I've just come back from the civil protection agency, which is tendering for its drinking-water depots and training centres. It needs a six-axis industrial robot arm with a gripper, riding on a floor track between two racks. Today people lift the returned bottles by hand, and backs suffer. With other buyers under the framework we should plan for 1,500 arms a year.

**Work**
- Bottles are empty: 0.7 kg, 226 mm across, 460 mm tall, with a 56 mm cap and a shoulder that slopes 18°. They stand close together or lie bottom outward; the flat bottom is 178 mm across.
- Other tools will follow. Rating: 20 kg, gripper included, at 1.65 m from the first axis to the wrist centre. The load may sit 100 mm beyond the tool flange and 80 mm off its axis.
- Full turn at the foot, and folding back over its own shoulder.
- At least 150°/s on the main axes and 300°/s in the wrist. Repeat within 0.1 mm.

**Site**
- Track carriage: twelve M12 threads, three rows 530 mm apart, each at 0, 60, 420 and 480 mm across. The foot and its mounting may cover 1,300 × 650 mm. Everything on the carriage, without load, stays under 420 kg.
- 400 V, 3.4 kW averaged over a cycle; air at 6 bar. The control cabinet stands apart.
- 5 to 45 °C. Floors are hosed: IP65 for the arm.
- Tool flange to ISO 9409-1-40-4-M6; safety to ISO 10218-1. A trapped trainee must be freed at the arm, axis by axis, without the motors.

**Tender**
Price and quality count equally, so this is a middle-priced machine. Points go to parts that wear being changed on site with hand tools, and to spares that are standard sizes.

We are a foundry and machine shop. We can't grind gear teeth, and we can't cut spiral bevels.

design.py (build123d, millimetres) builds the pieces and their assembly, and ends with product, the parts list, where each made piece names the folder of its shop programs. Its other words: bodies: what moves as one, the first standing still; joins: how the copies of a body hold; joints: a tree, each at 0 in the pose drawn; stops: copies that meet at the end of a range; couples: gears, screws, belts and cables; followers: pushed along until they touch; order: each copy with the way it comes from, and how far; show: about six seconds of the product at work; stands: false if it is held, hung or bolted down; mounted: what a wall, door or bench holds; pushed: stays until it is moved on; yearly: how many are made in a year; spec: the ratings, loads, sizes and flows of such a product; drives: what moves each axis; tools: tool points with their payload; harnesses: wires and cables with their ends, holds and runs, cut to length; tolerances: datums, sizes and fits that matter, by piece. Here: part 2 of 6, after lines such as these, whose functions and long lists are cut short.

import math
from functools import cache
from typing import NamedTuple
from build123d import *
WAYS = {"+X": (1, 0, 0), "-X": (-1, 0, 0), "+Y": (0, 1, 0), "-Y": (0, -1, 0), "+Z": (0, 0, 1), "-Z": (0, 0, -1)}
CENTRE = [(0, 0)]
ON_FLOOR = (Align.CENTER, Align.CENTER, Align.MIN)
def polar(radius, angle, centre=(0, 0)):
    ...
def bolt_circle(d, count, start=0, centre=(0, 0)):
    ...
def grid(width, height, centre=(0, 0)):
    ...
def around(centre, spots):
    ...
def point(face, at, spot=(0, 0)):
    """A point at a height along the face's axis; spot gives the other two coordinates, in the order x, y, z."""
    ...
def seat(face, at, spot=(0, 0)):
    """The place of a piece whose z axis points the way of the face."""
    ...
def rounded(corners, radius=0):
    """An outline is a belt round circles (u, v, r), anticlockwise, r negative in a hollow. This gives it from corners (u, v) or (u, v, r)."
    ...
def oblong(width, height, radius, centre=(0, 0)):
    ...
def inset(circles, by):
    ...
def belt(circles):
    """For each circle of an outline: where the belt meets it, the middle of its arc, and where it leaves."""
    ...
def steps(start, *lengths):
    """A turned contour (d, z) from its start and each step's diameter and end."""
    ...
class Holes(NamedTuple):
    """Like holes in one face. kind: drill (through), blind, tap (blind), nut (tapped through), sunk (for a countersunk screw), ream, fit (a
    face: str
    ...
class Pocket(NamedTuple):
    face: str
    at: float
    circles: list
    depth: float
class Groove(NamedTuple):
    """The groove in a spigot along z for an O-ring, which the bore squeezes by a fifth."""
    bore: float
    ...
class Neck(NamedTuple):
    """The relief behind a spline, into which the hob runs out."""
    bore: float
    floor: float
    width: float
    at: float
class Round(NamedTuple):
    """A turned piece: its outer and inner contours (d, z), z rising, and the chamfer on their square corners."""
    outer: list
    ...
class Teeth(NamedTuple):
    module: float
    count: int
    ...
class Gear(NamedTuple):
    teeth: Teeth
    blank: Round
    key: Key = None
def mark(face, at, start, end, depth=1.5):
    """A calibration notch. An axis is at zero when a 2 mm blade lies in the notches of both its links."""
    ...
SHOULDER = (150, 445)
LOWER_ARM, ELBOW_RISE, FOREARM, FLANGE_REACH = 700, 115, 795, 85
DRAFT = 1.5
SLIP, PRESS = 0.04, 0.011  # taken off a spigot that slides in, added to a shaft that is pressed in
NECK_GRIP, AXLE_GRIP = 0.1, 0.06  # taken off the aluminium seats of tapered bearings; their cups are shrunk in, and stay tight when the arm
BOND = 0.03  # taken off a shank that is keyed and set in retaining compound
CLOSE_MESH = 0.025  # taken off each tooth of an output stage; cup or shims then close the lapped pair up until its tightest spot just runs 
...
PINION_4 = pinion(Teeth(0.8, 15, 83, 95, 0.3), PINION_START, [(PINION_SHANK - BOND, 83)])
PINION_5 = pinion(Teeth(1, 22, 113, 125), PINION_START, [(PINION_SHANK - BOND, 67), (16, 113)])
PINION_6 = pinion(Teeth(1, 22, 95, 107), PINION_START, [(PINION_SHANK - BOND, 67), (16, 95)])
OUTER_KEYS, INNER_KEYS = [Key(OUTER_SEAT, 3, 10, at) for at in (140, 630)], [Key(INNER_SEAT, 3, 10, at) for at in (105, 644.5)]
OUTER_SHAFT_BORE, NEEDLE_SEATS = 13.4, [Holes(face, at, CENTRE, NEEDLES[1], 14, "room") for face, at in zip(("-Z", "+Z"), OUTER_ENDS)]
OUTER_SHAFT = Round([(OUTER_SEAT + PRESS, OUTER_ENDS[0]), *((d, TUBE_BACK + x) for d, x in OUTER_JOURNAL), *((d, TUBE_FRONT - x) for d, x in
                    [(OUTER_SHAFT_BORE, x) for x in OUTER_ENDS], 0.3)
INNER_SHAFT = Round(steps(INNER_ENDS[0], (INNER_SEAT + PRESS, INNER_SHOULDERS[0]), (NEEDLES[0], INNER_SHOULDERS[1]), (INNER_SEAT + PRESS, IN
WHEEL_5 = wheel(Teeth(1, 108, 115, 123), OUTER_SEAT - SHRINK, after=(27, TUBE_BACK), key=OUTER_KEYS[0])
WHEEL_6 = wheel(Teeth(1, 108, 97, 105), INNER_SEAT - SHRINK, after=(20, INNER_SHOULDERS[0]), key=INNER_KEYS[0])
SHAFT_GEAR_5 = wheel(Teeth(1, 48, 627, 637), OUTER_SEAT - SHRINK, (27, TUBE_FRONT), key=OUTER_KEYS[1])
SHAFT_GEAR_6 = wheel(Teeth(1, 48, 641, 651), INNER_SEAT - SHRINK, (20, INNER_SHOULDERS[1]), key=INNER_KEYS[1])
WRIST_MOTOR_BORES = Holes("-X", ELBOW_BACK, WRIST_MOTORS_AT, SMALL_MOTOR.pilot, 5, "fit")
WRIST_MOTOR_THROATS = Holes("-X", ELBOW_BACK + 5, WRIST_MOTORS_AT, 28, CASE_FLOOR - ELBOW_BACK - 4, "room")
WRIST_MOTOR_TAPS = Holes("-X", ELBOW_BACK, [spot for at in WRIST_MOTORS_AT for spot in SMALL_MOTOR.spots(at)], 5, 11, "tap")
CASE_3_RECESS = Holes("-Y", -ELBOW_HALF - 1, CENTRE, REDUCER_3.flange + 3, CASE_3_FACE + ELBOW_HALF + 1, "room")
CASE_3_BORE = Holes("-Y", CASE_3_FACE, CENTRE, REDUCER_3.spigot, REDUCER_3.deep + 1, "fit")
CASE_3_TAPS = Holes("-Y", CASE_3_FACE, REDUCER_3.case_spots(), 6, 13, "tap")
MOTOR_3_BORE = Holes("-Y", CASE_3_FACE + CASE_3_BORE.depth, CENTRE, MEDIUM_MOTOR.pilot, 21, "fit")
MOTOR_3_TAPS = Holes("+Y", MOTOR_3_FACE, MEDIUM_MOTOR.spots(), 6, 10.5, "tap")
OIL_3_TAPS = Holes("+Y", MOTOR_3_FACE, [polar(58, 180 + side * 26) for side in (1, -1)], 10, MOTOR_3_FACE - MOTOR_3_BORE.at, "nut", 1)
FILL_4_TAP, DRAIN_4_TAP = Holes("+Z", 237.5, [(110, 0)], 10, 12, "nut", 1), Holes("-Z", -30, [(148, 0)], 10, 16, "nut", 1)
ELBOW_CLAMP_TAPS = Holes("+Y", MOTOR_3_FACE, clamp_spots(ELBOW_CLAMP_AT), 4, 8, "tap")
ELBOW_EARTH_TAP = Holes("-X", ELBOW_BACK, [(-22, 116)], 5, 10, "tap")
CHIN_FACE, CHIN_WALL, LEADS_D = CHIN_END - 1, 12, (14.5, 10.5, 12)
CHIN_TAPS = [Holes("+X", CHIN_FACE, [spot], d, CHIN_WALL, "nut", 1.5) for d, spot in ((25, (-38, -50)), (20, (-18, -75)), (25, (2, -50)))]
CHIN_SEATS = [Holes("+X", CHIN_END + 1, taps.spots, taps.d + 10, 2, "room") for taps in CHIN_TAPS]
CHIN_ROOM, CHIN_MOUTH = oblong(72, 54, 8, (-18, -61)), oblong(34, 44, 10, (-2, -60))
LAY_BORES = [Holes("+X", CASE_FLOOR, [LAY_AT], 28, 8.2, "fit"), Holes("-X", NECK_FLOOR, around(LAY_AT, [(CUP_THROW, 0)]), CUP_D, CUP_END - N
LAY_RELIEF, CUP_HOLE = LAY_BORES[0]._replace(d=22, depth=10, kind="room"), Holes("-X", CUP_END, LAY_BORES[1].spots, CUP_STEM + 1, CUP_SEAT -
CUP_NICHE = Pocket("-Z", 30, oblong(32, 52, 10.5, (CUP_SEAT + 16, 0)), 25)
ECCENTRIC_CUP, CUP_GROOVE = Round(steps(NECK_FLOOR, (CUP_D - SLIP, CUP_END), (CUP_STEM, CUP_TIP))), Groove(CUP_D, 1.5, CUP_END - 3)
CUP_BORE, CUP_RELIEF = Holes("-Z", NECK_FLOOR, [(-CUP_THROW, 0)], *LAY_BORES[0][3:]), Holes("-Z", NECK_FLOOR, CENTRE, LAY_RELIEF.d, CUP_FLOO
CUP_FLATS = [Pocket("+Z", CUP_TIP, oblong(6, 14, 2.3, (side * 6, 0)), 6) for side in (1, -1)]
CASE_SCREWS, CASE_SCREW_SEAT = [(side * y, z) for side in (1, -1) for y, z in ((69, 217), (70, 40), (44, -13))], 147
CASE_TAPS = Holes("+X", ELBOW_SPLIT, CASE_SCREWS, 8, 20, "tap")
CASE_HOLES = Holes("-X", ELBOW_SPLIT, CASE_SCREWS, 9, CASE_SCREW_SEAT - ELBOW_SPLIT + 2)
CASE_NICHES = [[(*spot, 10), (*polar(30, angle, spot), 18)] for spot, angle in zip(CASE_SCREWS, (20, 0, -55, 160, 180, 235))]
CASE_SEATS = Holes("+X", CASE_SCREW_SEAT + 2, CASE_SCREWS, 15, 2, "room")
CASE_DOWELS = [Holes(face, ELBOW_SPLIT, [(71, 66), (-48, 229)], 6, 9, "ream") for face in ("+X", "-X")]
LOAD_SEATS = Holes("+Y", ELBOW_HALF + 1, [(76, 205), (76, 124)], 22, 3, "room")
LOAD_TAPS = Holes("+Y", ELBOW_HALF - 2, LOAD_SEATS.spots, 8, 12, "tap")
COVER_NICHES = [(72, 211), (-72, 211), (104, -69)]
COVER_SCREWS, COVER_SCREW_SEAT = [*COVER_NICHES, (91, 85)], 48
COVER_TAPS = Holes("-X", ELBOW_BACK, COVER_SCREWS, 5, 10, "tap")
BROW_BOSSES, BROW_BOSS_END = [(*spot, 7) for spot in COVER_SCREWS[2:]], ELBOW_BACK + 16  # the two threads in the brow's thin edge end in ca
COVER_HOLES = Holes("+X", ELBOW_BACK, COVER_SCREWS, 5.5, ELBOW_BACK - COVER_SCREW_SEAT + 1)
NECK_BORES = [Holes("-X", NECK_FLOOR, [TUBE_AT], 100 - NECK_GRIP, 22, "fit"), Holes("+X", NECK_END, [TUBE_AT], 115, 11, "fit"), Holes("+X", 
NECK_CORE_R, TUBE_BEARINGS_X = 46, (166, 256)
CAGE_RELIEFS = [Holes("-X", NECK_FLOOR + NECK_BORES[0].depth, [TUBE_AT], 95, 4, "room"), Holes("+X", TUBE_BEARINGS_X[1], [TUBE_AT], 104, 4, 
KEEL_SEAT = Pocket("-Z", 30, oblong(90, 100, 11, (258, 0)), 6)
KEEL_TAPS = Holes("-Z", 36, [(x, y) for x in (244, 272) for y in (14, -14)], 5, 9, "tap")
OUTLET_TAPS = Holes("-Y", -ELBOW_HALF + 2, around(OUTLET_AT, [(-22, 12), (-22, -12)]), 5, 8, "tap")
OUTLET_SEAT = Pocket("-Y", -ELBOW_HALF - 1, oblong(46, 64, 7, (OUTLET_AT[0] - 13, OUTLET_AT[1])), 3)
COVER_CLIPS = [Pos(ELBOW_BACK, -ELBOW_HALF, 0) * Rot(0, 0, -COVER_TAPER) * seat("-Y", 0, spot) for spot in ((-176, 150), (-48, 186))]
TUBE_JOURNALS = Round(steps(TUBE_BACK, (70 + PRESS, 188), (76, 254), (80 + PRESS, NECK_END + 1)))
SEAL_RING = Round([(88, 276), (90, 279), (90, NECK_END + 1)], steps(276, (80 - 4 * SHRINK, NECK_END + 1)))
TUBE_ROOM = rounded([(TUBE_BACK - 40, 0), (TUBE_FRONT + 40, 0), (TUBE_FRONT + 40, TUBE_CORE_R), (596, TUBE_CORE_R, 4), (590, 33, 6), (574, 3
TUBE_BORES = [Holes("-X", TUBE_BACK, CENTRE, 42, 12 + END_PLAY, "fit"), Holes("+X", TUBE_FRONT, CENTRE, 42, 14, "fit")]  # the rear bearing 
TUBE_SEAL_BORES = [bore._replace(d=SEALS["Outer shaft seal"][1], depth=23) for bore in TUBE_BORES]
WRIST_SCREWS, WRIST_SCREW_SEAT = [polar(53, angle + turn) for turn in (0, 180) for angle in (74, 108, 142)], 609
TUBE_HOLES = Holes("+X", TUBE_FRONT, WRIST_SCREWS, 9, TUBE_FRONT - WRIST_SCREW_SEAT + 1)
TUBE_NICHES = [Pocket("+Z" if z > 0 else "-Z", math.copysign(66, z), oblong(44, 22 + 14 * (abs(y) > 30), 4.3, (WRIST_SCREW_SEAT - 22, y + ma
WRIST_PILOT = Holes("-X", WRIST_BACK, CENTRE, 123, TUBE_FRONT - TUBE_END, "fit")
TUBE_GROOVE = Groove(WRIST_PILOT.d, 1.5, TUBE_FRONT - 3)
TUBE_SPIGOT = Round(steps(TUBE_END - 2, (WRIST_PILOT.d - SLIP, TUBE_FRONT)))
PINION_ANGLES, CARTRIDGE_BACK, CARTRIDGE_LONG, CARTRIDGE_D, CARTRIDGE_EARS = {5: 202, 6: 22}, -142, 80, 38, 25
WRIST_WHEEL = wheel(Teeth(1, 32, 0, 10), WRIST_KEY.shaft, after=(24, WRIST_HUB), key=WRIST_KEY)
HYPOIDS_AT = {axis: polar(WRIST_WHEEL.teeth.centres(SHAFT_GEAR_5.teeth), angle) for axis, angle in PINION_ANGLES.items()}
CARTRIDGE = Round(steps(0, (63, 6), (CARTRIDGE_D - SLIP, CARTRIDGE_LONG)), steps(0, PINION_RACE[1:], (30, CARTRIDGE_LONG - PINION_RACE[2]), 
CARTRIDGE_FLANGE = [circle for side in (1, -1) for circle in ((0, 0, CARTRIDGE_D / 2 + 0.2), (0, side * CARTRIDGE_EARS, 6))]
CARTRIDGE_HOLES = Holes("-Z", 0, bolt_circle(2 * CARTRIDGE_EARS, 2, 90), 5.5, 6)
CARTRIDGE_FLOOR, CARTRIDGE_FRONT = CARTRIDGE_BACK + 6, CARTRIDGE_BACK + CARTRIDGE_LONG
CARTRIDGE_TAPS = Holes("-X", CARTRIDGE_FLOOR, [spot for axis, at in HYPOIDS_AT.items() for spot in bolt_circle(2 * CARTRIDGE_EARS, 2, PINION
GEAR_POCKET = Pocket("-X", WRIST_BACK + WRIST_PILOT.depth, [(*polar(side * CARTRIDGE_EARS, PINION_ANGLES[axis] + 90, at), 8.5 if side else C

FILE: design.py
CARTRIDGE_BORES = Holes("-X", CARTRIDGE_FLOOR, list(HYPOIDS_AT.values()), CARTRIDGE_D, CARTRIDGE_LONG - 1, "fit")
PINION_THROATS = Holes("-X", CARTRIDGE_FLOOR + CARTRIDGE_BORES.depth, CARTRIDGE_BORES.spots, 16.5, 30, "room")
WRIST_HOLLOW, WRIST_HOLLOW_END = [(*spot, 16) for spot in bolt_circle(50, 2, PINION_ANGLES[6] + 90)], -62
WRIST_TAPS = Holes("-X", WRIST_BACK + WRIST_PILOT.depth, WRIST_SCREWS, 8, 20, "tap")
DRUM_D, DRUM_HALF, BAND_D, BAND_HALF, TILT_SEAL_AT = 90, 29, 99, 22, 23
# The axle's tapered bearing draws the hypoid wheel against a needle thrust bearing, so the axle stands rigid in the housing and carries the tilt body's left side.
THRUST_SEAT, AXLE_SEAT, AXLE_END = 55.5, 58, 70
WHEEL_6_BACK = THRUST_SEAT - THRUST_RACE[2] - THRUST_CAGE[2]
WRIST_BORES = [Holes("-Y", start, CENTRE, d, end - start, kind) for start, end, d, kind in
               ((WRIST_COVER_Y, -TILT_SEAL_AT, 102, "fit"), (-TILT_SEAL_AT, 27, 100, "fit"), (27, 30, 94, "room"), (30, 52.5, 83, "room"), (52.5, THRUST_SEAT, THRUST_RACE[1] + 0.5, "room"), (THRUST_SEAT, AXLE_SEAT, 38, "room"))]
END_CAP_BORE, AXLE_BORE = Holes("+Y", WRIST_BOSS_Y, CENTRE, END_CAP[0], WRIST_BOSS_Y - AXLE_END, "fit"), Holes("+Y", AXLE_END, CENTRE, BEARINGS["32905"][1] - AXLE_GRIP, AXLE_END - AXLE_SEAT, "fit")
WRIST_COVER_TAPS = Holes("-Y", WRIST_COVER_Y, bolt_circle(111, 8, 22.5), 4, 10, "tap")
WRIST_COVER = Round(steps(-8, (2 * WRIST_COVER_R - 1, 0), (WRIST_BORES[0].d - SLIP, 7), (28, 12), (25, 16 - SHIM), (20, 28)), edge=0.8)
WRIST_COVER_GROOVE = Groove(WRIST_BORES[0].d, 2, 3.2)
WRIST_OIL_TAP = Holes("-Z", -8, [(-34, 0)], 10, 15, "nut", 1)
WRIST_COVER_SEATS = Holes("-Z", -8, WRIST_COVER_TAPS.spots, 7.5, 4, "room")
WRIST_COVER_HOLES = Holes("-Z", -4, WRIST_COVER_TAPS.spots, 4.5, 4)
SLOT_WIDE, SLOT_SWING = 36, 122
# From the wrist's centre, along the axle and both ways along the flange shaft: the room for the mitres, and the two faces of a tapered roller bearing.
MITRE_ROOM, MITRE_SEAT, MITRE_BACK, MITRE_RACE = 26.5, 28, 40, BEARINGS["32905"]
CAP_D, CAP_FLOOR = 80, 23.5
DRUM_LAND = [(BAND_D, BAND_HALF), (DRUM_D, BAND_HALF), (DRUM_D, DRUM_HALF - 1), (DRUM_D - 1, DRUM_HALF)]
TILT_BODY = Round([*steps(-46, (58 - SLIP, -DRUM_HALF)), *((d, -z) for d, z in DRUM_LAND[::-1]), *DRUM_LAND], steps(-46, (37, -34), (33, -MITRE_ROOM), (52, CAP_FLOOR), (CAP_D, DRUM_HALF)))
TILT_POCKET = Pocket("+Z", CAP_FLOOR, [(0, 0, MITRE_ROOM - 0.3), *((6.5 - MITRE_ROOM, y, 6.5) for y in (21.5, -21.5))], CAP_FLOOR + MITRE_ROOM)
TILT_BORES = [Holes(face, side * BAND_D / 2, CENTRE, MITRE_RACE[1], BAND_D / 2 - MITRE_SEAT, "fit") for face, side in (("+X", 1), ("-X", -1))]
TILT_THROATS = [Holes(bore.face, math.copysign(MITRE_SEAT, bore.at), CENTRE, 38, 11, "room") for bore in TILT_BORES]
TILT_TAPS = Holes("-Z", -46, bolt_circle(47.5, 8), 5, 12, "tap")
TILT_CAP = Round(steps(CAP_FLOOR, (CAP_D - SLIP / 2, DRUM_HALF), (56, MITRE_BACK)), steps(CAP_FLOOR, (2 * MITRE_ROOM, MITRE_ROOM), (TILT_THROATS[0].d, MITRE_SEAT), (MITRE_RACE[1], MITRE_BACK)))
CAP_TAPS = Holes("+Z", CAP_FLOOR, [polar(34, angle) for angle in (50, 108, -108, -50)], 4, 8, "tap")
CAP_HOLES = Holes("+Z", DRUM_HALF, CAP_TAPS.spots, CAP_TAPS.d, DRUM_HALF - CAP_FLOOR, "sunk")
SPLINE, SPLINE_MINOR, SPLINE_RUN_OUT = Teeth(0.5, 36, 0, 0, 0, BOND, 25), 17.2, 7
AXLE_SPLINE, FLANGE_SPLINE = SPLINE._replace(start=56, end=AXLE_END - 1), SPLINE._replace(start=0.5 - MITRE_BACK, end=-26)
AXLE_NECK, FLANGE_NECK = (Neck(SPLINE.tip, 16.6, SPLINE_RUN_OUT, at) for at in (AXLE_SPLINE.start - SPLINE_RUN_OUT / 2, FLANGE_SPLINE.end + SPLINE_RUN_OUT / 2))
AXLE_STEP, FLANGE_STEP = AXLE_SPLINE.start - SPLINE_RUN_OUT, FLANGE_SPLINE.end + SPLINE_RUN_OUT
AXLE_END_TAP = Holes("+Z", AXLE_SPLINE.end, CENTRE, 5, 13, "tap")
CONE_SHIM = (MITRE_RACE[0] + 0.1, 30, SHIM)  # shims and shoulders are no wider than the cones that they touch, and leave the cages 3 of room
# The hypoid pairs come from a gear cutter with a spiral-bevel generator, hardened and lapped. They are drawn as their pitch cones
HYPOID_HEADS = {5: [(15, -46), (11.5, -28)], 6: [(15, -38), (13, -28)]}
HYPOID_WHEEL_5 = Round([(96, -52), (96, -44.8), (66, -43.2)], steps(-52, (33, -46), (58, -43.2)), 0.3)
HYPOID_WHEEL_6 = Round([*steps(MITRE_BACK + SHIM, (CONE_SHIM[1], 43.8)), (63, 43.8),
                        *steps(44.7, (80, WHEEL_6_BACK), (THRUST_CAGE[0] - 0.1, WHEEL_6_BACK + 2.5), (CONE_SHIM[1], AXLE_SEAT - SHIM), (MITRE_RACE[0] + PRESS, AXLE_END - 0.5))],
                       steps(MITRE_BACK + SHIM, (MITRE_RACE[0], AXLE_STEP + 1), (SPLINE_MINOR, AXLE_END - 0.5)), 0.3)
MITRE_TEETH, MITRE_FRONT, MITRE_PILOT = Teeth(3, 16, 0, 0, 0, CLOSE_MESH), 15, 20
MITRE_ENDS, MITRE_CUTTER = (0.55, 1.04), 2
MITRE_HEAD = [(35.8, MITRE_FRONT), (51, 21.4), (51, 22.5), (46, 25), *steps(25, (CONE_SHIM[1], MITRE_SEAT - SHIM))]
MITRE = Round([*MITRE_HEAD, *steps(MITRE_SEAT - SHIM, (MITRE_RACE[0] + PRESS, MITRE_BACK - 0.5))], steps(MITRE_FRONT, (MITRE_PILOT, 1 - FLANGE_STEP), (SPLINE_MINOR, MITRE_BACK - 0.5)), 0.3)
TILT_AXLE = Round([*MITRE_HEAD, *steps(MITRE_SEAT - SHIM, (MITRE_RACE[0] + PRESS, AXLE_STEP), (SPLINE.tip, AXLE_SPLINE.end))], edge=0.3)
FLANGE_LAND = SEALS["Flange seal"][0]
FLANGE_SHAFT = Round(steps(FLANGE_SPLINE.start, (SPLINE.tip, FLANGE_STEP), (MITRE_PILOT - BOND, SHIM - MITRE_FRONT), (24, MITRE_SEAT - 1), (MITRE_RACE[0] + PRESS, MITRE_BACK), (FLANGE_LAND, 76), (50, FLANGE_REACH)))
FLANGE_RECESS = Holes("+Z", FLANGE_REACH, CENTRE, 25, 5, "fit")  # ISO 9409-1-40-4-M6
FLANGE_TAPS = Holes("+Z", FLANGE_REACH, bolt_circle(40, 4, 45), 6, 9, "nut")  # ISO 9409-1-40-4-M6
FLANGE_PIN = Holes("+Z", FLANGE_REACH, [(20, 0)], 6, 6, "ream")  # ISO 9409-1-40-4-M6
FLANGE_END_TAP = Holes("-Z", FLANGE_SPLINE.start, CENTRE, 8, 16, "tap")
END_PLATE_THICK, FLANGE_SEAL_AT = 6, 44.8
END_PLATE = Round(steps(0, (FLANGE_LAND, END_PLATE_THICK)), [(8.5, 0), (8.5, 1.3), (17.9, END_PLATE_THICK)])

# ---------------------------------------------------------------- calibration notches
BASE_MARK = mark("+Z", BASE_DECK, *((ZERO_MARK.spots[0][0], y) for y in (150, 180)))
FRAME_MARKS = [mark("+Y", ZERO_MARK.at - ZERO_MARK.depth, *around(*ZERO_MARK.spots, [(0, -10), (0, 8)])), mark("+Z", SHOULDER[1] + 150, (SHOULDER[0], -52), (SHOULDER[0], 1), 2.5)]
ARM_MARKS = [mark("+Y", ARM_FACE, (0, 140), (0, 165)), mark("-X", -ARM[3][2], (-140, LOWER_ARM), (-106, LOWER_ARM), 2)]
ELBOW_MARK = mark("-X", -ELBOW_HUB_R, (-ELBOW_HALF, 0), (-55, 0), 3)
NECK_MARK = mark("+X", NECK_END, (0, ELBOW_RISE + 69), (0, ELBOW_RISE + 73), 6)
TUBE_MARK = mark("-Z", -TUBE_SKIN[-1][1], (NECK_END, 0), (NECK_END + 20, 0), 2)
WRIST_MARKS = [mark("+X", 69, (17, 0), (36, 0)), mark("+X", 66, (-17, 0), (-32, 0), 2.5)]  # with both notches of the flange they set axes 5 and 6
FLANGE_MARKS = [mark("+Z", FLANGE_REACH, (side * 25, 0), (side * 27, 0), 9.5) for side in (1, -1)]

# ---------------------------------------------------------------- gripper (z up from the flange's face, x toward the large pad)
GRIPPER_BODY, GRIPPER_WALL, GRIPPER_CORNER = (180, 76, 110), 8, 6  # the corners that the lead winds round are rounded
PAD_Z, PAD_D, PAD_STEM_LONG = -66, 152, 118
SPIDER_THICK, SPIDER_BEND, SPIDER_ARM, SPIDER_TAB, STEM_ON_TAB, STEM_LEAN = 6, 100, 30, 34, 20, 18
SPIDER_TOP, SPIDER_RADIUS, STEM_ANGLES = -GRIPPER_BODY[2], 10, (45, 135, 225, 315)
STEM_LONG, STEM_PORT_Z = 130, 70
STEM = Round([(20, 0), (20, STEM_LONG - 14), (14, STEM_LONG)])
STEM_TAPS = [Holes("-Z", 0, CENTRE, 8, 17, "tap"), Holes("+Z", STEM_LONG, CENTRE, 8, 12, "tap")]
STEM_BORE = Holes("+Z", STEM_LONG, CENTRE, 6, STEM_LONG - STEM_PORT_Z + 5, "blind")
STEM_FLAT = Holes("+X", 11, [(0, STEM_PORT_Z)], 11, 3, "room")
STEM_PORT = Holes("+X", 8, STEM_FLAT.spots, 5, 6.5, "nut")
PAD_STEM_BACK = -GRIPPER_WALL - 5  # its flange lies inside the body, so that the lead has room between stem and wrist
PAD_STEM = Round(steps(PAD_STEM_BACK, (54, -GRIPPER_WALL), (20, PAD_STEM_LONG)))
PAD_STEM_TAPS = [Holes("-Z", PAD_STEM_BACK, CENTRE, 5, 22, "nut"), Holes("+Z", PAD_STEM_LONG, CENTRE, 12, 16, "tap")]
PAD_STEM_BORE = Holes("+Z", PAD_STEM_LONG, CENTRE, 9, PAD_STEM_LONG, "blind")
PAD_STEM_HOLES = Holes("-Z", PAD_STEM_BACK, bolt_circle(42, 4, 45), 5.5, -GRIPPER_WALL - PAD_STEM_BACK)
CENTRING_RING = Round(steps(-4, (25 - SLIP, 4)), steps(-4, (16, 4)))
BODY_RECESS = Holes("+Z", 0, CENTRE, 25, 4, "fit")
BODY_HOLES = Holes("+Z", 0, FLANGE_TAPS.spots, 6.6, GRIPPER_WALL)
BODY_PIN = Holes("+Z", 0, FLANGE_PIN.spots, 6, 5, "ream")
BODY_PAD_TAPS = Holes("+X", GRIPPER_BODY[0] / 2, bolt_circle(42, 4, 45, (0, PAD_Z)), 5, GRIPPER_WALL, "nut")
BODY_PORT = Holes("+X", GRIPPER_BODY[0] / 2, [(0, PAD_Z)], 21, GRIPPER_WALL)
BODY_ACCESS = Holes("-Z", SPIDER_TOP, CENTRE, 54, GRIPPER_WALL + 1, "room")
BODY_TAPS = Holes("-Z", SPIDER_TOP, grid(76, 56), 6, GRIPPER_WALL, "nut")
MANIFOLD, MANIFOLD_X = (26, 64, 15), 66
MANIFOLD_INLET = Holes("+Z", 0, [(5, 0)], 5, MANIFOLD[2] / 2, "nut")
MANIFOLD_OUTLETS = Holes("-Z", -MANIFOLD[2], [(5, y) for y in (21, 7, -7, -21)], 5, MANIFOLD[2] / 2, "nut")
MANIFOLD_GALLERY = Holes("+Y", MANIFOLD[1] / 2, [(5, -MANIFOLD[2] / 2)], 6, 57, "blind")
MANIFOLD_PLUG = Holes("+Y", MANIFOLD[1] / 2, MANIFOLD_GALLERY.spots, 8, 7, "tap", 1)
MANIFOLD_HOLES = Holes("-Z", -MANIFOLD[2], bolt_circle(44, 2, 90, (-7, 0)), 5.5, MANIFOLD[2])
BODY_INLET = Holes("-Z", SPIDER_TOP, [(MANIFOLD_X + 5, 0)], 14, GRIPPER_WALL)
EJECTOR_AT, EJECTOR_SCREWS = (0, -60), bolt_circle(56, 2)
# The lead ends in a trumpet under the spider, away from the gap between gripper and wrist. Its ball is aimed at the elbow and clamped
TRUMPET, TRUMPET_AT, TRUMPET_BALL, TRUMPET_NECK, TRUMPET_SPIGOT, TRUMPET_FLARE = (44, 16, 35), (-82, 0), 22, (16, 20), (13, 6), 16
TRUMPET_AIM = Pos(0, 0, TRUMPET[2] / 2) * Rot(0, 0, 30) * Rot(-30, 0, 0)
VALVES_X, COIL_Z, VALVE_TOP, FILTER_HIGH, FILTER_LEAN = (11, -11), 41, 56, 34, (22, 34, 0)
VACUUM_PORTS = [Pos(x, 8, VALVE_TOP - 6) * Rot(*FILTER_LEAN) * Pos(0, 0, 14) for x in VALVES_X]
VACUUM_TAP, EJECTOR_SUPPLY = Holes("+Z", 0, CENTRE, 5, 6), Holes("+Y", 36, [(0, 17)], 5, 6)
EJECTOR_EXHAUSTS, EJECTOR_SOCKET = Holes("-Y", -10, [(x, 12) for x in VALVES_X], 8, 7, fine=1), Holes("-Y", -41, [(0, 70)], 8, 7)
FILTER_PORT, ARMATURES = VACUUM_TAP._replace(at=FILTER_HIGH), Holes("+Y", 0, [(x, COIL_Z) for x in VALVES_X], 9, 40, "room")
FITTING_HIGH, CUP_LIP = 16, 52


# ---------------------------------------------------------------- features
def outline(face, at, circles):
    """The sketch of an outline, at a height along the face's axis and looking its way."""
    if len(circles) == 1:
        return Face(Wire.make_circle(circles[0][2], Plane(seat(face, at, circles[0][:2]))))
    arcs, edges = [[point(face, at, p) for p in arc] for arc in belt(circles)], []
    for arc, following, circle in zip(arcs, arcs[1:] + arcs[:1], circles):
        edges += [Edge.make_three_point_arc(*arc)] if circle[2] else []
        edges.append(Edge.make_line(arc[2], following[0]))
    sketch = Face(Wire(edges))
    return sketch if sketch.normal_at().dot(Vector(WAYS[face])) > 0 else -sketch


def pad(face, start, end, circles, draft=DRAFT, edge=0):
    """A drafted boss, with a radius round its top."""
    with BuildPart() as boss:
        extrude(outline(face, start, circles), abs(end - start), taper=draft)
        if edge:
            fillet(boss.faces().sort_by(Axis((0, 0, 0), WAYS[face]))[-1].edges(), edge)
    return boss.part


def cut(*features):
    """Takes holes, pockets and grooves out of the piece that is being built."""
    for f in features:
        if isinstance(f, (Groove, Neck)):
            revolve(outline("+Y", 0, oblong(f.bore - f.floor, f.width, 0, (f.bore / 2, f.at))), Axis.Z, mode=Mode.SUBTRACT)
            continue
        if isinstance(f, Pocket):
            extrude(outline(f.face, f.at, f.circles), -f.depth, mode=Mode.SUBTRACT)
            continue
        r, lead = (f.drill_d / 2, 1.12 * f.d - f.drill_d / 2) if f.kind == "sunk" else (f.d / 2, 0.5 * (f.kind == "fit"))
        section = [(0, 0), (r + lead, 0), *[(r, -lead)] * bool(lead), (r, -f.depth)]
        if f.kind in ("tap", "ream"):
            section += [(f.drill_d / 2, -f.depth), (f.drill_d / 2, -f.drill_depth)]
        tip = f.drill_d / 2 * math.tan(math.radians(90 - f.cone / 2)) * (f.kind in ("tap", "ream", "blind"))
        hole = Solid.revolve(Face(Wire.make_polygon([(u, 0, z) for u, z in [*section, (0, -f.drill_depth - tip)]])), 360, Axis.Z)
        add([hole.moved(place) for place in f.places()], mode=Mode.SUBTRACT)


def half_section(piece):
    """The sketch that is revolved into a turned piece."""
    outer = piece.contour()
    inner = piece.contour(inside=True) or [(0, outer[0][1]), (0, outer[-1][1])]
    return Face(Wire.make_polygon([(d / 2, 0, z) for d, z in outer + inner[::-1]]))


# ---------------------------------------------------------------- the skin of each link
def foot(bolts_at):
    toe = bolts_at + FOOT_TOE
    with BuildPart() as part:
        add(pad("+Z", 0, FOOT_HIGH, rounded([(toe, FOOT_WIDE / 2, 18), (170, FOOT_WIDE / 2, 6), (170, -FOOT_WIDE / 2, 6), (toe, -FOOT_WIDE / 2, 18)]), 2, 3))
        for side in (1, -1):
            y = side * (FOOT_WIDE / 2 - FOOT_RIB)
            loft([outline("+Z", z, oblong(end - 160, wide, 4, ((end + 160) / 2, y))) for z, end, wide in ((FOOT_HIGH - 4, toe - 12, FOOT_RIB + 2), (BASE_DECK + 3, 194, FOOT_RIB - 2))])
    return part.part


@cache
def base_skin():
    with BuildPart() as skin:
        revolve(outline("+Y", 0, BASE_SKIRT), Axis.Z)
        revolve(outline("+Y", 0, RATING_PAD).rotate(Axis.Z, RATING_PAD_FROM), Axis.Z, RATING_PAD_SPAN)
        add([foot(radius).rotate(Axis.Z, angle) for angle, radius in FEET.items()])
        add([pad("+Z", BASE_DECK - 2, DECK_LUG_TOP, DECK_LUG, 8, 2).rotate(Axis.Z, side * angle) for angle in DECK_LUGS for side in (1, -1)])
        add(pad("+Z", BASE_GAP, BOX_TOP, rounded([(BOX_FRONT, BOX_HALF + 4), (BOX_BACK - 30, BOX_HALF + 4), (BOX_BACK - 30, -BOX_HALF - 4), (BOX_FRONT, -BOX_HALF - 4)], 16), edge=10))
        add(pad("+Z", BASE_GAP, BASE_DECK + 6, oblong(100, 2 * BOX_BRIDGE, 10, (BOX_FRONT + 15, 0)), edge=4))
        add([pad("+Z", BASE_GAP, ABUTMENT_TOP, abutment, edge=2) for abutment in ABUTMENTS])
        split(bisect_by=Plane.YZ.offset(BOX_BACK))
    return skin.part


@cache
def frame_skin():
    motor_seat = rounded([(-90, MOTOR_1_FACE + 5, 5), (-230, MOTOR_1_FACE + 5, 5), (-230, MOTOR_1_SUMP, 16), (-90, MOTOR_1_SUMP, 5)])
    with BuildPart() as skin:
        add([pad("+Y", 0, DRUM_RIM, CHEEK, edge=4), pad("-Y", 0, DRUM_BACK, CHEEK)])
        add(pad("-Y", DRUM_RIM, DISH_FLOOR, [(*SHOULDER, DISH_R)], 8, 8), mode=Mode.SUBTRACT)
        add([pad("+Y", DISH_FLOOR - 2, DISH_PLUG_TAPS.at + 2, [(x, z, 16), (x + dx, z + dz, 16)], 8) for (x, z), (dx, dz) in zip(DISH_PLUG_TAPS.spots, ((0, -30), (-2, 0), (0, 12)))])
        add(pad("+Y", DISH_FLOOR - 2, DRUM_RIM, [RIM_BEAD]))
        add(pad("+Y", DISH_FLOOR - 2, MOTOR_2_FACE + 3, inset(MOTOR_2_SEAT.circles, 1), 3))
        revolve(outline("+X", 0, BARREL), Axis.Z)
        add([pad(face, 0, 70, motor_seat, edge=3) for face in ("+Y", "-Y")])
        add(pad("-Y", WEB_Y[1], WEB_Y[0], WEB, 0) - pad("+Y", *WEB_Y, LIFTING_SLOT, 3))
        add([pad("+Y", WEB_Y[1] - 1, WEB_Y[1] + 3, [(*WEB_TAPS.spots[1], 12)], 20), pad("+Y", 0, 74, [BARREL_BOSS], edge=2)])
        add([pad("+Y", 0, SUMP_BOSS_END, SUMP_BOSS, edge=2), pad("-Y", 0, -10, SUMP_BOSS, edge=2)])
        add([pad("-Y", 0, WEB_Y[0] + 1, MARK_PAD, edge=3), pad("+Z", BARREL_TOP - 1, SLEEVE_CAP_TAPS.at, [(*spot, 9) for spot in SLEEVE_CAP_TAPS.spots], 8)])
        add([pad("+Y", 0, GUIDE_Y + 2, rib) for rib in GUIDE_RIBS])
        add([pad("-Y", WEB_Y[1] - 4, STOP_LUG_END, lug, edge=3) for lug in STOP_LUGS])
    return skin.part


@cache
def arm_body(wall=0):
    """The lower arm's outside, or with a wall the room in it."""
    with BuildPart() as body:
        add(pad("+Y", ARM_PARTING, ARM_FACE - wall, inset(ARM, wall), 2, ARM_EDGE - wall))
        add(pad("-Y", ARM_PARTING, ARM_BACK + wall, inset(ARM, wall), 2, ARM_CROWN - wall))
    return body.part


@cache
def arm_skin():
    with BuildPart() as skin:
        add(arm_body())
        add([pad("-Y", ARM_PARTING - 20, HUB_BACK, [hub], 2) for hub in ARM_HUBS])
        add([pad("+Y", ARM_FACE - 1, ARM_FACE + STOP_HIGH, stop.block(side), 2, 1.5) for stop in STOPS for side in (1, -1)])
    return skin.part


@cache
def elbow_skin():
    with BuildPart() as skin:
        extrude(outline("+X", ELBOW_BACK, GEAR_CASE), ELBOW_SPLIT - ELBOW_BACK, taper=1.1)
        add(pad("+X", ELBOW_BACK, CHIN_END, CHIN, edge=4))
        loft([outline("+X", x, section) for x, section in BROW.items()])
        add([pad("+X", ELBOW_BACK, BROW_BOSS_END, [boss], 3, 3) for boss in BROW_BOSSES])
        extrude(outline("+Y", -ELBOW_HALF, ELBOW_HUB), ELBOW_HALF + MOTOR_3_FACE)
        add(pad("-Y", -ELBOW_HALF + 4, STOP_LUG_END, ELBOW_LUG, edge=2))
    return skin.part


@cache
def neck_skin():
    with BuildPart() as skin:
        loft([outline("+X", ELBOW_SPLIT, inset(GEAR_CASE, 1.4)), outline("+X", ELBOW_FRONT, CASE_NOSE)])
        fillet(skin.faces().sort_by(Axis.X)[-1].edges(), 9)
        extrude(outline("+X", ELBOW_FRONT - 12, [(*TUBE_AT, NECK_R)]), NECK_END - ELBOW_FRONT + 12, taper=DRAFT)
        add(pad("+X", ELBOW_FRONT - 12, NECK_END - 3, NECK_KEEL, edge=4))
    return skin.part

@cache
def cover_body(wall=0, front=ELBOW_BACK):
    """The faceted rear cover's outside, or with a wall the room in it."""
    flank = Plane((ELBOW_BACK, ELBOW_HALF - wall, 0), z_dir=(*polar(1, 90 + COVER_TAPER), 0))
    facet = Plane((BULGE_CREASE, BULGE_Y[1] - wall, 0), z_dir=(*polar(1, 90 - BULGE_FACET), 0))
    with BuildPart() as body:
        extrude(outline("+Y", 0, inset(COVER_TOP, wall)), ELBOW_HALF + 10, taper=DRAFT)
        split(bisect_by=flank, keep=Keep.BOTTOM)
        fillet(body.faces().sort_by(Axis.Y)[-1].edges(), COVER_EDGE - wall)
        if not wall:
            add(pad("+Y", 0, COVER_CREST_HALF, COVER_CREST))
        mirror(about=Plane.XZ)
        add(pad("+Y", 0, BULGE_Y[1] - wall, inset(COVER_BULGE, wall), 3, 9 - wall))
        add(pad("-Y", 0, BULGE_Y[0] + wall, inset(COVER_BULGE, wall), 3))
        split(bisect_by=facet, keep=Keep.BOTTOM)
        split(bisect_by=Plane.YZ.offset(front), keep=Keep.BOTTOM)
    return body.part


@cache
def tube_skin():
    with BuildPart() as skin:
        revolve(outline("+Z", 0, TUBE_SKIN), Axis.X)
    return skin.part


def wrist_arch(x, half_width, half_height, fullness, side):
    """The upper or lower half of the wrist's section; it leans in from the parting."""
    spots = [polar(1, angle) for angle in range(0, 181, 15)]
    sizes = [(abs(u) ** fullness + abs(v) ** fullness) ** (-1 / fullness) for u, v in spots]
    lean = 0.03 * (fullness - 2)
    points = [Vector(x, half_width * u * s * (1 - lean * v * s), side * half_height * round(v * s, 9)) for (u, v), s in zip(spots, sizes)]
    return Edge.make_spline(points, [Vector(0, -lean, way * side) * half_height * math.radians(15) for way in (1, -1)], parameters=list(range(len(points))), scale=False)


@cache
def wrist_skin():
    sections = [Wire([wrist_arch(*row, side) for side in (1, -1)]) for row in WRIST_ROWS]
    flanks = [face for face in Solid.make_loft(sections).faces() if face.geom_type != GeomType.PLANE]
    nose = Face.revolve(wrist_arch(*WRIST_ROWS[-1], 1), 180, Axis.Y)
    with BuildPart() as skin:
        add(Solid(Shell([Face(sections[0]), *flanks, nose])).fix())
        add(pad("+Y", 40, WRIST_BOSS_Y, [(0, 0, WRIST_BOSS_R + 3)], 8, 3))
        extrude(outline("-Y", -20, [(0, 0, WRIST_COVER_R)]), -WRIST_COVER_Y - 20)
        loft([outline("+X", x, [(WRIST_ROWS[-1][1], z, r)]) for x, z, r in WRIST_RIB])
        add([*(pad(face, 0, NOSE_RIB_HALF, NOSE_RIB, 15) for face in ("+Z", "-Z")), pad("+Y", 56, 63.5, [WRIST_BULGE], 20, 2)])
    return skin.part


# ---------------------------------------------------------------- the rooms that cores leave in the castings
@cache
def base_room():
    back, front = BOX_BACK + BACK_WALL, BOX_FRONT - 12
    with BuildPart() as room:
        revolve(outline("+Y", 0, BASE_ROOM), Axis.Z)
        add(pad("+Z", BASE_FLOOR, BOX_ROOF, oblong(front - back, 2 * BOX_ROOM + 4, 8, ((front + back) / 2, 0)), 1, 4))
        add(pad("+Z", BASE_FLOOR, BASE_CEILING + 6, oblong(100, 2 * BOX_BRIDGE - 24, 8, (BOX_FRONT + 10, 0)), 1, 4))
        extrude(outline("+X", BOX_BACK - 5, BACK_WINDOW), BACK_WALL + 10)
        add(pad("+Z", BASE_FLOOR, BASE_FLOOR + EARTH_BOSS[1], [(*BASE_EARTH_TAP.spots[0], EARTH_BOSS[0])], 8), mode=Mode.SUBTRACT)
    return room.part


@cache
def barrel_room():
    with BuildPart() as room:
        revolve(outline("+X", 0, BARREL_ROOM), Axis.Z)
        add(pad("-Z", MOTOR_1_FACE + 10, PINION_ROOM_Z, [(*MOTOR_1_AT, PINION_ROOM_R)], 1, 3))
    return room.part


def drum_room():
    with BuildPart() as room:
        add(pad("+Y", DRUM_BACK - 5, DRUM_ROOM_Y, [(*SHOULDER, DRUM_ROOM_R)], edge=3))
        add(pad("+Y", DRUM_ROOM_Y - 1, DRUM_ROOM_Y + 4, [(*SHOULDER, 20)], 8, 2))
    return room.part


def cheek_pocket():
    return pad("+Y", DRUM_BACK - 5, CHEEK_POCKET_END, CHEEK_POCKET, 1, 4)


@cache
def arm_room():
    with BuildPart() as room:
        add(arm_body(ARM_WALL))
        for (x, z, radius), floor, mouth, taps in zip(ARM_HUBS, HUB_FLOORS, HUB_MOUTHS, HUB_TAPS):
            add(pad("-Y", ARM_FACE, floor, [(x, z, radius + 14)], 10, 4), mode=Mode.SUBTRACT)
            extrude(outline("-Y", floor - 20, [(x, z, mouth)]), floor - HUB_BACK)
            bosses = [pad("-Y", ARM_PARTING, HUB_BACK, [(*spot, HUB_BOSS_R)], 0) for spot in taps.spots]
            add(pad("-Y", ARM_PARTING - 20, HUB_BACK + ARM_WALL - 1, [(x, z, radius - ARM_WALL)], 2, 4) - bosses)
        extrude(outline("+Y", ARM_FACE - 12, ARM_WINDOW), 16)
        add(pad("+Y", ARM_BACK + ARM_WALL, ARM_BACK + ARM_WALL + ARM_EARTH_PAD, [(*ARM_EARTH_TAP.spots[0], EARTH_BOSS[0])], 8), mode=Mode.SUBTRACT)
    return room.part


def case_room():
    return pad("-X", ELBOW_SPLIT + 4, CASE_FLOOR, CASE_ROOM, 1.2, 3)


def chin_room():
    return pad("+X", ELBOW_BACK + 8, CHIN_FACE - CHIN_WALL, CHIN_ROOM, 1, 2) + pad("+X", ELBOW_BACK - 5, ELBOW_BACK + 12, CHIN_MOUTH)


@cache
def neck_room():
    with BuildPart() as room:
        add(pad("+X", ELBOW_SPLIT - 4, NECK_FLOOR, CASE_ROOM, 1.2, 3))
        extrude(outline("+X", ELBOW_SPLIT, [(*TUBE_AT, NECK_CORE_R)]), NECK_END - ELBOW_SPLIT + 5)
    return room.part


def cover_niche(spot, wall=0):
    """The hollow round a cover screw, open to the outside; with a wall, the boss round it."""
    y, z = spot
    away = (math.copysign(1, y), 0) if z > 100 else (0, math.copysign(1, z))
    section = lambda x, shift, r: outline("-X", x, [(y + away[0] * out, z + away[1] * out, r + wall) for out in (shift, 40)])
    return Solid.make_loft([section(ELBOW_BACK + 4 if wall else COVER_SCREW_SEAT, 2, 8).outer_wire(), section(-60, 1, 4).outer_wire()])


@cache
def cover_shell(front=ELBOW_BACK):
    with BuildPart() as shell:
        add([cover_body(0, front), pad("-X", front, COVER_SCREW_SEAT, COVER_EAR, 0)])
        add(cover_body(COVER_WALL, front + 1).cut(*(cover_niche(spot, COVER_WALL) for spot in COVER_NICHES)), mode=Mode.SUBTRACT)
        add([*map(cover_niche, COVER_NICHES), pad("+Y", 40, COVER_LEDGE_Y, COVER_LEDGE)], mode=Mode.SUBTRACT)
        extrude(outline("-Y", MOTOR_3_FACE + 1, [(0, 0, ELBOW_HUB_R + 1), (90, 0, ELBOW_HUB_R + 4)]), ELBOW_HALF, mode=Mode.SUBTRACT)
    return shell.part


@cache
def tube_room():
    with BuildPart() as room:
        revolve(outline("+Z", 0, TUBE_ROOM), Axis.X)
    return room.part


@cache
def wrist_room():
    """The slot that the flange shaft swings in."""
    ends = [polar(SLOT_WIDE / 2 - 1, side * (SLOT_SWING + 90), polar(reach, side * SLOT_SWING)) for side, reach in ((1, 90), (1, 20), (-1, 20), (-1, 90))]
    with BuildPart() as room:
        extrude(outline("+Y", -SLOT_WIDE / 2, rounded([(90, -90), (90, 90), *ends])), SLOT_WIDE)
    return room.part


def wrist_hollow():
    return pad("+X", WRIST_BACK - 8, WRIST_HOLLOW_END, WRIST_HOLLOW, 1, 6)


def flange_scoops():
    return [pad("-X", FLANGE_REACH + 20, FLANGE_REACH - 11, [(0, 0, 30)], 3, 2).rotate(Axis.Y, side * SLOT_SWING) for side in (1, -1)]


# ---------------------------------------------------------------- castings
def make_base():
    with BuildPart() as base:
        add(base_skin())
        add(base_room(), mode=Mode.SUBTRACT)
        cut(*FOOT_SEATS, FOOT_HOLES, FOOT_DOWELS, BOTTOM_SEAT, BOTTOM_TAPS, BASE_CLAMP_TAPS, BASE_EARTH_SEAT, BASE_EARTH_TAP)
        cut(BASE_PILOT, SLEEVE_SEAT, BASE_THROAT, SLEEVE_TAPS, CARRIER_1_SEATS, CARRIER_1_HOLES, BASE_MARK)
        cut(SLIDER_SEAT, *ABUTMENT_FACES, *BUFFER_TAPS, SLIDER_SINKS, SLIDER_TAPS)
        cut(BACK_TAPS, TOP_SEAT, TOP_WINDOW, TOP_TAPS)
    return base.part


def make_frame():
    with BuildPart() as frame:
        add(frame_skin())
        add([barrel_room(), drum_room(), cheek_pocket()], mode=Mode.SUBTRACT)
        cut(CASE_1_BORE, CASE_1_TAPS, SLEEVE_SEAL_BORE, FRAME_THROAT, STOP_BORE, STOP_TAP, MOTOR_1_SEAT, MOTOR_1_BORE, MOTOR_1_TAPS)
        cut(CASE_2_BORE, CASE_2_TAPS, MOTOR_2_SEAT, MOTOR_2_BORE, MOTOR_2_THROAT, MOTOR_2_TAPS)
        cut(*PLUG_SEATS, DISH_PLUG_TAPS, *BARREL_PLUG_TAPS, ZERO_MARK, *FRAME_MARKS, WEB_TAPS, SUMP_BOSS_TAP, SLEEVE_CAP_TAPS, FRAME_CLAMP_TAPS, *GUIDE_SEATS, GUIDE_TAPS)
    return frame.part


def make_lower_arm():
    with BuildPart() as arm:
        add(arm_skin())
        add(arm_room(), mode=Mode.SUBTRACT)
        cut(*ARM_PILOTS, *ARM_HOLES, *ARM_SEATS, *HUB_TAPS, ARM_CLAMP_TAPS, ARM_EARTH_SEAT, ARM_EARTH_TAP, LINE_SEAT, LINE_OUTLET)
        cut(*DAMPER_SEATS, *DAMPER_TAPS, BUMPER_SEAT, BUMPER_TAPS, *ARM_MARKS, ARM_FIXTURE_SINKS, ARM_FIXTURE_HOLES)
    return arm.part


def make_elbow_housing():
    with BuildPart() as housing:
        add(elbow_skin())
        add([case_room(), chin_room()], mode=Mode.SUBTRACT)
        cut(WRIST_MOTOR_BORES, WRIST_MOTOR_THROATS, WRIST_MOTOR_TAPS, COVER_TAPS, ELBOW_EARTH_TAP, ELBOW_MARK)
        cut(CASE_3_RECESS, CASE_3_BORE, CASE_3_TAPS, MOTOR_3_BORE, MOTOR_3_TAPS, ELBOW_CLAMP_TAPS, OUTLET_SEAT, OUTLET_TAPS)
        cut(LAY_BORES[0], LAY_RELIEF, CASE_TAPS, CASE_DOWELS[0], *CHIN_SEATS, *CHIN_TAPS, LOAD_SEATS, LOAD_TAPS, OIL_3_TAPS, FILL_4_TAP)
    return housing.part


def case_niches():
    return [pad("-X", ELBOW_FRONT + 1, CASE_SCREW_SEAT + 1, niche) for niche in CASE_NICHES]


def make_neck_housing():
    with BuildPart() as housing:
        add(neck_skin())
        add([neck_room(), *case_niches()], mode=Mode.SUBTRACT)
        cut(*NECK_BORES, *CAGE_RELIEFS, LAY_BORES[1], CUP_HOLE, CUP_NICHE, CASE_HOLES, CASE_SEATS, CASE_DOWELS[1], KEEL_SEAT, KEEL_TAPS, DRAIN_4_TAP, NECK_MARK)
    return housing.part


def make_rear_cover():
    with BuildPart() as cover:
        add(cover_shell())
        cut(COVER_HOLES)
        with Locations(*COVER_CLIPS):
            Hole(2.5, COVER_WALL + 1)
    return cover.part


def make_forearm_tube():
    with BuildPart() as tube:
        add(tube_skin())
        revolve(Plane.YZ * half_section(TUBE_JOURNALS._replace(outer=TUBE_JOURNALS.outer + [(TUBE_JOURNALS.outer[-1][0], NECK_END + 3)])), Axis.X)
        add(Plane.YZ * turned(TUBE_SPIGOT, TUBE_GROOVE))
        add(tube_room(), mode=Mode.SUBTRACT)
        cut(*TUBE_BORES, *TUBE_SEAL_BORES, TUBE_TAPS, TUBE_HOLES, *TUBE_NICHES, TUBE_MARK)
    return tube.part


def make_wrist_housing():
    with BuildPart() as housing:
        add(wrist_skin())
        add([wrist_room(), wrist_hollow(), *flange_scoops()], mode=Mode.SUBTRACT)
        cut(*WRIST_BORES, END_CAP_BORE, AXLE_BORE, WRIST_COVER_TAPS, *WRIST_MARKS)
        cut(WRIST_PILOT, GEAR_POCKET, CARTRIDGE_BORES, PINION_THROATS, CARTRIDGE_TAPS, WRIST_TAPS)
    return housing.part


# ---------------------------------------------------------------- die castings and mouldings
MOTOR_COVER_HIGH, MOTOR_COVER_WALL, MOTOR_COVER_SCREWS = 11, 3, grid(114, 54)
MOTOR_COVER_HOLES = Holes("-Z", 0, MOTOR_COVER_SCREWS, 4.5, MOTOR_COVER_HIGH)
DAMPER_FLOOR, DAMPER_BUSH = 4, (8, 5)


def motor_cover_hollow():
    with BuildPart() as hollow:
        add(pad("+Z", 0, MOTOR_COVER_HIGH - MOTOR_COVER_WALL, inset(LARGE_MOTOR.section, MOTOR_COVER_WALL), 3))
        add([pad("-Z", MOTOR_COVER_HIGH, 0, [(*spot, 7)], 3) for spot in MOTOR_COVER_SCREWS], mode=Mode.SUBTRACT)
    return hollow.part


def motor_cover_casting():
    with BuildPart() as cover:
        add(pad("+Z", 0, MOTOR_COVER_HIGH, LARGE_MOTOR.section, 3, 2.5))
        add(motor_cover_hollow(), mode=Mode.SUBTRACT)
        add([pad("-Z", MOTOR_COVER_HIGH + 1, MOTOR_COVER_HIGH - 5, [(*spot, 4.3)], 3) for spot in MOTOR_COVER_SCREWS], mode=Mode.SUBTRACT)
    return cover.part


def make_motor_cover():
    with BuildPart() as cover:
        add(motor_cover_casting())
        cut(MOTOR_COVER_HOLES)
    return cover.part


def damper(circles, pitch):
    spots = bolt_circle(pitch, 2, 90)
    with BuildPart() as block:
        add(pad("+Z", 0, DAMPER_THICK, circles, 2, 1.5))
        add([pad("-Z", DAMPER_THICK + 1, DAMPER_FLOOR, [(*spot, 5.4)], 1.5) for spot in spots], mode=Mode.SUBTRACT)
        cut(Holes("+Z", DAMPER_FLOOR, spots, DAMPER_BUSH[0] - 0.3, DAMPER_FLOOR))
    return block.part


def make_shoulder_damper():
    return damper(oblong(DAMPER_WIDE, STOPS[0].long, 3), STOPS[0].pitch)


def make_elbow_damper():
    return damper(oblong(DAMPER_WIDE, STOPS[1].long, 3), STOPS[1].pitch)


def make_arm_bumper():
    return damper(oblong(*BUMPER, 7), math.dist(*BUMPER_TAPS.spots))


def boot_hollow():
    return Compound([pad("+Z", 0, BOOT_HIGH - GASKET, [(*spot, BOOT_D / 2 - GASKET)], 3, 0.5) for spot in BUTTONS])


def make_button_boot():
    with BuildPart() as boot:
        add(pad("+Z", 0, GASKET, [(0, 0, BUTTON_GUARD.outer[0][0] / 2)], 3))
        add([pad("+Z", 0, BOOT_HIGH, [(*spot, BOOT_D / 2)], 3, 1.5) for spot in BUTTONS])
        add([pad("+Z", BOOT_HIGH, BOOT_KEY_TOP, [(*spot, BOOT_KEY_D / 2)], 1, 2) for spot in BUTTONS])
        add(boot_hollow(), mode=Mode.SUBTRACT)
        cut(Holes("+Z", GASKET, GUARD_SCREWS, 3.4, GASKET))
    return boot.part


# ---------------------------------------------------------------- gears
def flank(teeth):
    """Five points (radius, degrees from the tooth's middle) on an involute flank, and the root radius."""
    count, pressure = teeth.count, math.radians(teeth.pressure)
    pitch = teeth.module * count / 2
    base, root, tip = pitch * math.cos(pressure), pitch + teeth.module * (teeth.shift - 1.25), pitch + teeth.module * (teeth.shift + 1.1)
    half = (math.pi / 2 + 2 * teeth.shift * math.tan(pressure) - teeth.backlash / teeth.module) / count + math.tan(pressure) - pressure
    radii = [max(base, root) + (tip - max(base, root)) * share for share in (0, 0.12, 0.36, 0.66, 1)]
    return [(r, math.degrees(half - math.tan(math.acos(base / r)) + math.acos(base / r))) for r in radii], root


def gap_sketch(teeth):
    side, root = flank(teeth)
    step, foot = 360 / teeth.count, side[0][1]
    at = lambda radius, angle: Vector(*polar(radius, angle), teeth.start)
    left, right = [at(r, a) for r, a in side], [at(r, step - a) for r, a in side]
    edges = [Edge.make_spline(left), Edge.make_spline(right), Edge.make_three_point_arc(left[-1], at(side[-1][0], step / 2), right[-1]),
             Edge.make_three_point_arc(*(at(root, a) for a in (foot, step / 2, step - foot)))]
    if side[0][0] > root:
        edges += [Edge.make_line(at(root, foot), left[0]), Edge.make_line(at(root, step - foot), right[0])]
    return Face(Wire(edges))


def keyway(key):
    extrude(outline("+Z", 0, oblong(key.roof, key.width, 0, (key.roof / 2, 0))), 1000, both=True, mode=Mode.SUBTRACT)


def spline_bore():
    """The corners of a hub's spline, whose flanks are straight."""
    pitch, slope = SPLINE.module * SPLINE.count / 2, math.tan(math.radians(SPLINE.pressure))
    half = lambda r: math.degrees((math.pi * SPLINE.module / 4 - (r - pitch) * slope) / pitch)
    inner, outer = SPLINE_MINOR / 2 - 0.05, SPLINE.tip / 2 + 0.125
    return [polar(r, 360 * k / SPLINE.count + side * half(r)) for k in range(SPLINE.count) for r, side in ((inner, -1), (outer, -1), (outer, 1), (inner, 1))]


def splineway():
    extrude(Face(Wire.make_polygon(spline_bore())), 100, both=True, mode=Mode.SUBTRACT)


def gear(sizes, *features):
    with BuildPart() as part:
        revolve(half_section(sizes.blank), Axis.Z)
        if sizes.key:
            keyway(sizes.key)
        cut(*features)
        gap = extrude(gap_sketch(sizes.teeth), sizes.teeth.end - sizes.teeth.start, dir=(0, 0, 1), mode=Mode.PRIVATE)
        with PolarLocations(0, sizes.teeth.count):
            add(gap, mode=Mode.SUBTRACT)
    return part.part


def make_centre_gear():
    return gear(CENTRE_GEAR, CENTRE_GEAR_HOLES)


def make_axis_1_pinion():
    return gear(PINION_1)


def make_axis_2_pinion():
    return gear(PINION_2)

def make_axis_2_gear():
    return gear(INPUT_WHEEL)


def make_axis_4_pinion():
    return gear(PINION_4, PINION_KEY.slot)


def make_lay_gear():
    return gear(LAY_WHEEL)


def make_lay_pinion():
    return gear(LAY_PINION, LAY_KEY.slot)


def make_tube_gear():
    return gear(TUBE_WHEEL, TUBE_WHEEL_HOLES)


def make_axis_5_pinion():
    return gear(PINION_5, PINION_KEY.slot)


def make_axis_6_pinion():
    return gear(PINION_6, PINION_KEY.slot)


def make_axis_5_gear():
    return gear(WHEEL_5)


def make_axis_6_gear():
    return gear(WHEEL_6)


def make_outer_shaft_gear():
    return gear(SHAFT_GEAR_5)


def make_inner_shaft_gear():
    return gear(SHAFT_GEAR_6)


def make_wrist_gear():
    return gear(WRIST_WHEEL)


def on_mitre(across, up, share):
    """A point across a tooth gap and above the pitch cone, at a share of the cone distance; the apex is the origin."""
    pitch = share * MITRE_TEETH.module * MITRE_TEETH.count / 2
    return Vector(pitch + up / math.sqrt(2), across, pitch - up / math.sqrt(2)).rotate(Axis.Z, 180 / MITRE_TEETH.count)


def mitre_flank():
    """Points (across, up) of a gap's spherical involute at the heel, from the base cone to beyond the tip."""
    cone, count = math.pi / 4, MITRE_TEETH.count
    base, distance = math.asin(math.sin(cone) * math.cos(math.radians(MITRE_TEETH.pressure))), MITRE_TEETH.module * count / math.sqrt(2)
    unrolled = lambda angle: math.acos(math.cos(angle) / math.cos(base)) / math.sin(base) - math.acos(math.tan(base) / math.tan(angle))
    half = (math.pi / 2 + MITRE_TEETH.backlash / MITRE_TEETH.module) / count - unrolled(cone)
    tip = cone + math.atan(1.1 * MITRE_TEETH.module / distance)
    rays = [(*polar(math.sin(angle), math.degrees(half + unrolled(angle))), math.cos(angle)) for angle in (base + (tip - base) * (k / 7) ** 2 for k in range(8))]
    return [(distance * math.sqrt(2) * y / (x + z), distance * (x - z) / (x + z)) for x, y, z in rays]


def mitre_side(share, way):
    """One side of a gap, from its floor outward: the fillet that the cutter leaves, a straight, and the flank."""
    at = lambda across, up: on_mitre(way * across, up, share)
    flank, r = [(across * share, up * share) for across, up in mitre_flank()], MITRE_CUTTER / 2
    flat, floor = max(flank[0][0] - r, 0.02), -1.25 * MITRE_TEETH.module * share
    root = [at(flat + across, floor + (r + up) / math.sqrt(2)) for across, up in (polar(r, angle) for angle in range(-90, 1, 18))]
    return [Edge.make_spline(root), Edge.make_line(root[-1], at(*flank[0])), Edge.make_spline([at(*spot) for spot in flank])]


def mitre_teeth():
    """Cuts the gaps into the piece that is being built."""
    sections = []
    for share in MITRE_ENDS:
        left, right = (mitre_side(share, way) for way in (1, -1))
        sky = on_mitre(0, 2 * MITRE_TEETH.module * share, share)
        sections.append(Wire([Edge.make_line(right[0] @ 0, left[0] @ 0), *left, *right, *(Edge.make_line(side[-1] @ 1, sky) for side in (left, right))]))
    with PolarLocations(0, MITRE_TEETH.count):
        add(Solid.make_loft(sections, ruled=True), mode=Mode.SUBTRACT)


def make_mitre_gear():
    with BuildPart() as mitre:
        revolve(half_section(MITRE), Axis.Z)
        mitre_teeth()
        splineway()
    return mitre.part


def make_tilt_axle():
    with BuildPart() as axle:
        add(gear(Gear(AXLE_SPLINE, TILT_AXLE), AXLE_NECK, AXLE_END_TAP))
        mitre_teeth()
    return axle.part


def make_tool_flange():
    return gear(Gear(FLANGE_SPLINE, FLANGE_SHAFT), FLANGE_NECK, FLANGE_RECESS, FLANGE_TAPS, FLANGE_PIN, FLANGE_END_TAP, *FLANGE_MARKS)


# ---------------------------------------------------------------- turned pieces
def turned(sizes, *features):
    with BuildPart() as part:
        revolve(half_section(sizes), Axis.Z)
        cut(*features)
    return part.part


def make_cable_sleeve():
    return turned(CABLE_SLEEVE)


def make_sleeve_flange():
    return turned(SLEEVE_FLANGE, SLEEVE_GROOVE, SLEEVE_HOLES)


def make_sleeve_bush():
    return turned(SLEEVE_BUSH)


def make_sleeve_cap():
    with BuildPart() as cap:
        revolve(half_section(SLEEVE_CAP), Axis.Z)
        extrude(outline("+Z", 0, SLEEVE_CAP_FLANGE), SLEEVE_CAP_HOLES.at, mode=Mode.INTERSECT)
        cut(SLEEVE_CAP_GROOVE, SLEEVE_CAP_HOLES)
    return cap.part


def make_button_guard():
    return turned(BUTTON_GUARD, GUARD_WELLS, GUARD_TAPS)


def make_stop_pin():
    return turned(STOP_PIN)


def make_eccentric_cup():
    return turned(ECCENTRIC_CUP, CUP_GROOVE, CUP_BORE, CUP_RELIEF, *CUP_FLATS)


def make_seal_ring():
    return turned(SEAL_RING)


def make_outer_shaft():
    return turned(OUTER_SHAFT, *NEEDLE_SEATS, *(key.slot for key in OUTER_KEYS))


def make_inner_shaft():
    return turned(INNER_SHAFT, *(key.slot for key in INNER_KEYS))


def make_pinion_cartridge():
    with BuildPart() as cartridge:
        revolve(half_section(CARTRIDGE), Axis.Z)
        extrude(outline("+Z", 0, CARTRIDGE_FLANGE), CARTRIDGE_LONG, mode=Mode.INTERSECT)
        cut(CARTRIDGE_HOLES)
    return cartridge.part


def make_wrist_cover():
    return turned(WRIST_COVER, WRIST_COVER_GROOVE, WRIST_COVER_SEATS, WRIST_COVER_HOLES, WRIST_OIL_TAP)


def make_tilt_body():
    return turned(TILT_BODY, TILT_POCKET, *TILT_BORES, *TILT_THROATS, TILT_TAPS, CAP_TAPS)


def make_tilt_cap():
    return turned(TILT_CAP, CAP_HOLES)


def make_shaft_end_plate():
    return turned(END_PLATE)


def make_centring_ring():
    return turned(CENTRING_RING)


def make_cup_stem():
    return turned(STEM, *STEM_TAPS, STEM_BORE, STEM_FLAT, STEM_PORT)


def make_pad_stem():
    return turned(PAD_STEM, *PAD_STEM_TAPS, PAD_STEM_BORE, PAD_STEM_HOLES)


# ---------------------------------------------------------------- milled pieces
def make_stop_slider():
    with BuildPart() as slider:
        Box(*SLIDER, align=ON_FLOOR)
        Box(*SLIDER_LUG, align=ON_FLOOR)
        with Locations((SLIDER_FOOT_X, 0)):
            Box(*SLIDER_FOOT, align=ON_FLOOR)
        cut(SLIDER_SLOT)
    return slider.part


def make_gripper_body():
    long, wide, high = GRIPPER_BODY
    with BuildPart() as body:
        with BuildSketch(Plane.XZ):
            with Locations((0, -high / 2)):
                Rectangle(long, high)
                Rectangle(long - 2 * GRIPPER_WALL, high - 2 * GRIPPER_WALL, mode=Mode.SUBTRACT)
        extrude(amount=wide / 2, both=True)
        fillet(body.edges().filter_by(Axis.Z).group_by(SortBy.LENGTH)[-1], GRIPPER_CORNER)
        cut(BODY_RECESS, BODY_HOLES, BODY_PIN, BODY_PAD_TAPS, BODY_PORT, BODY_ACCESS, BODY_TAPS, BODY_INLET)
    return body.part
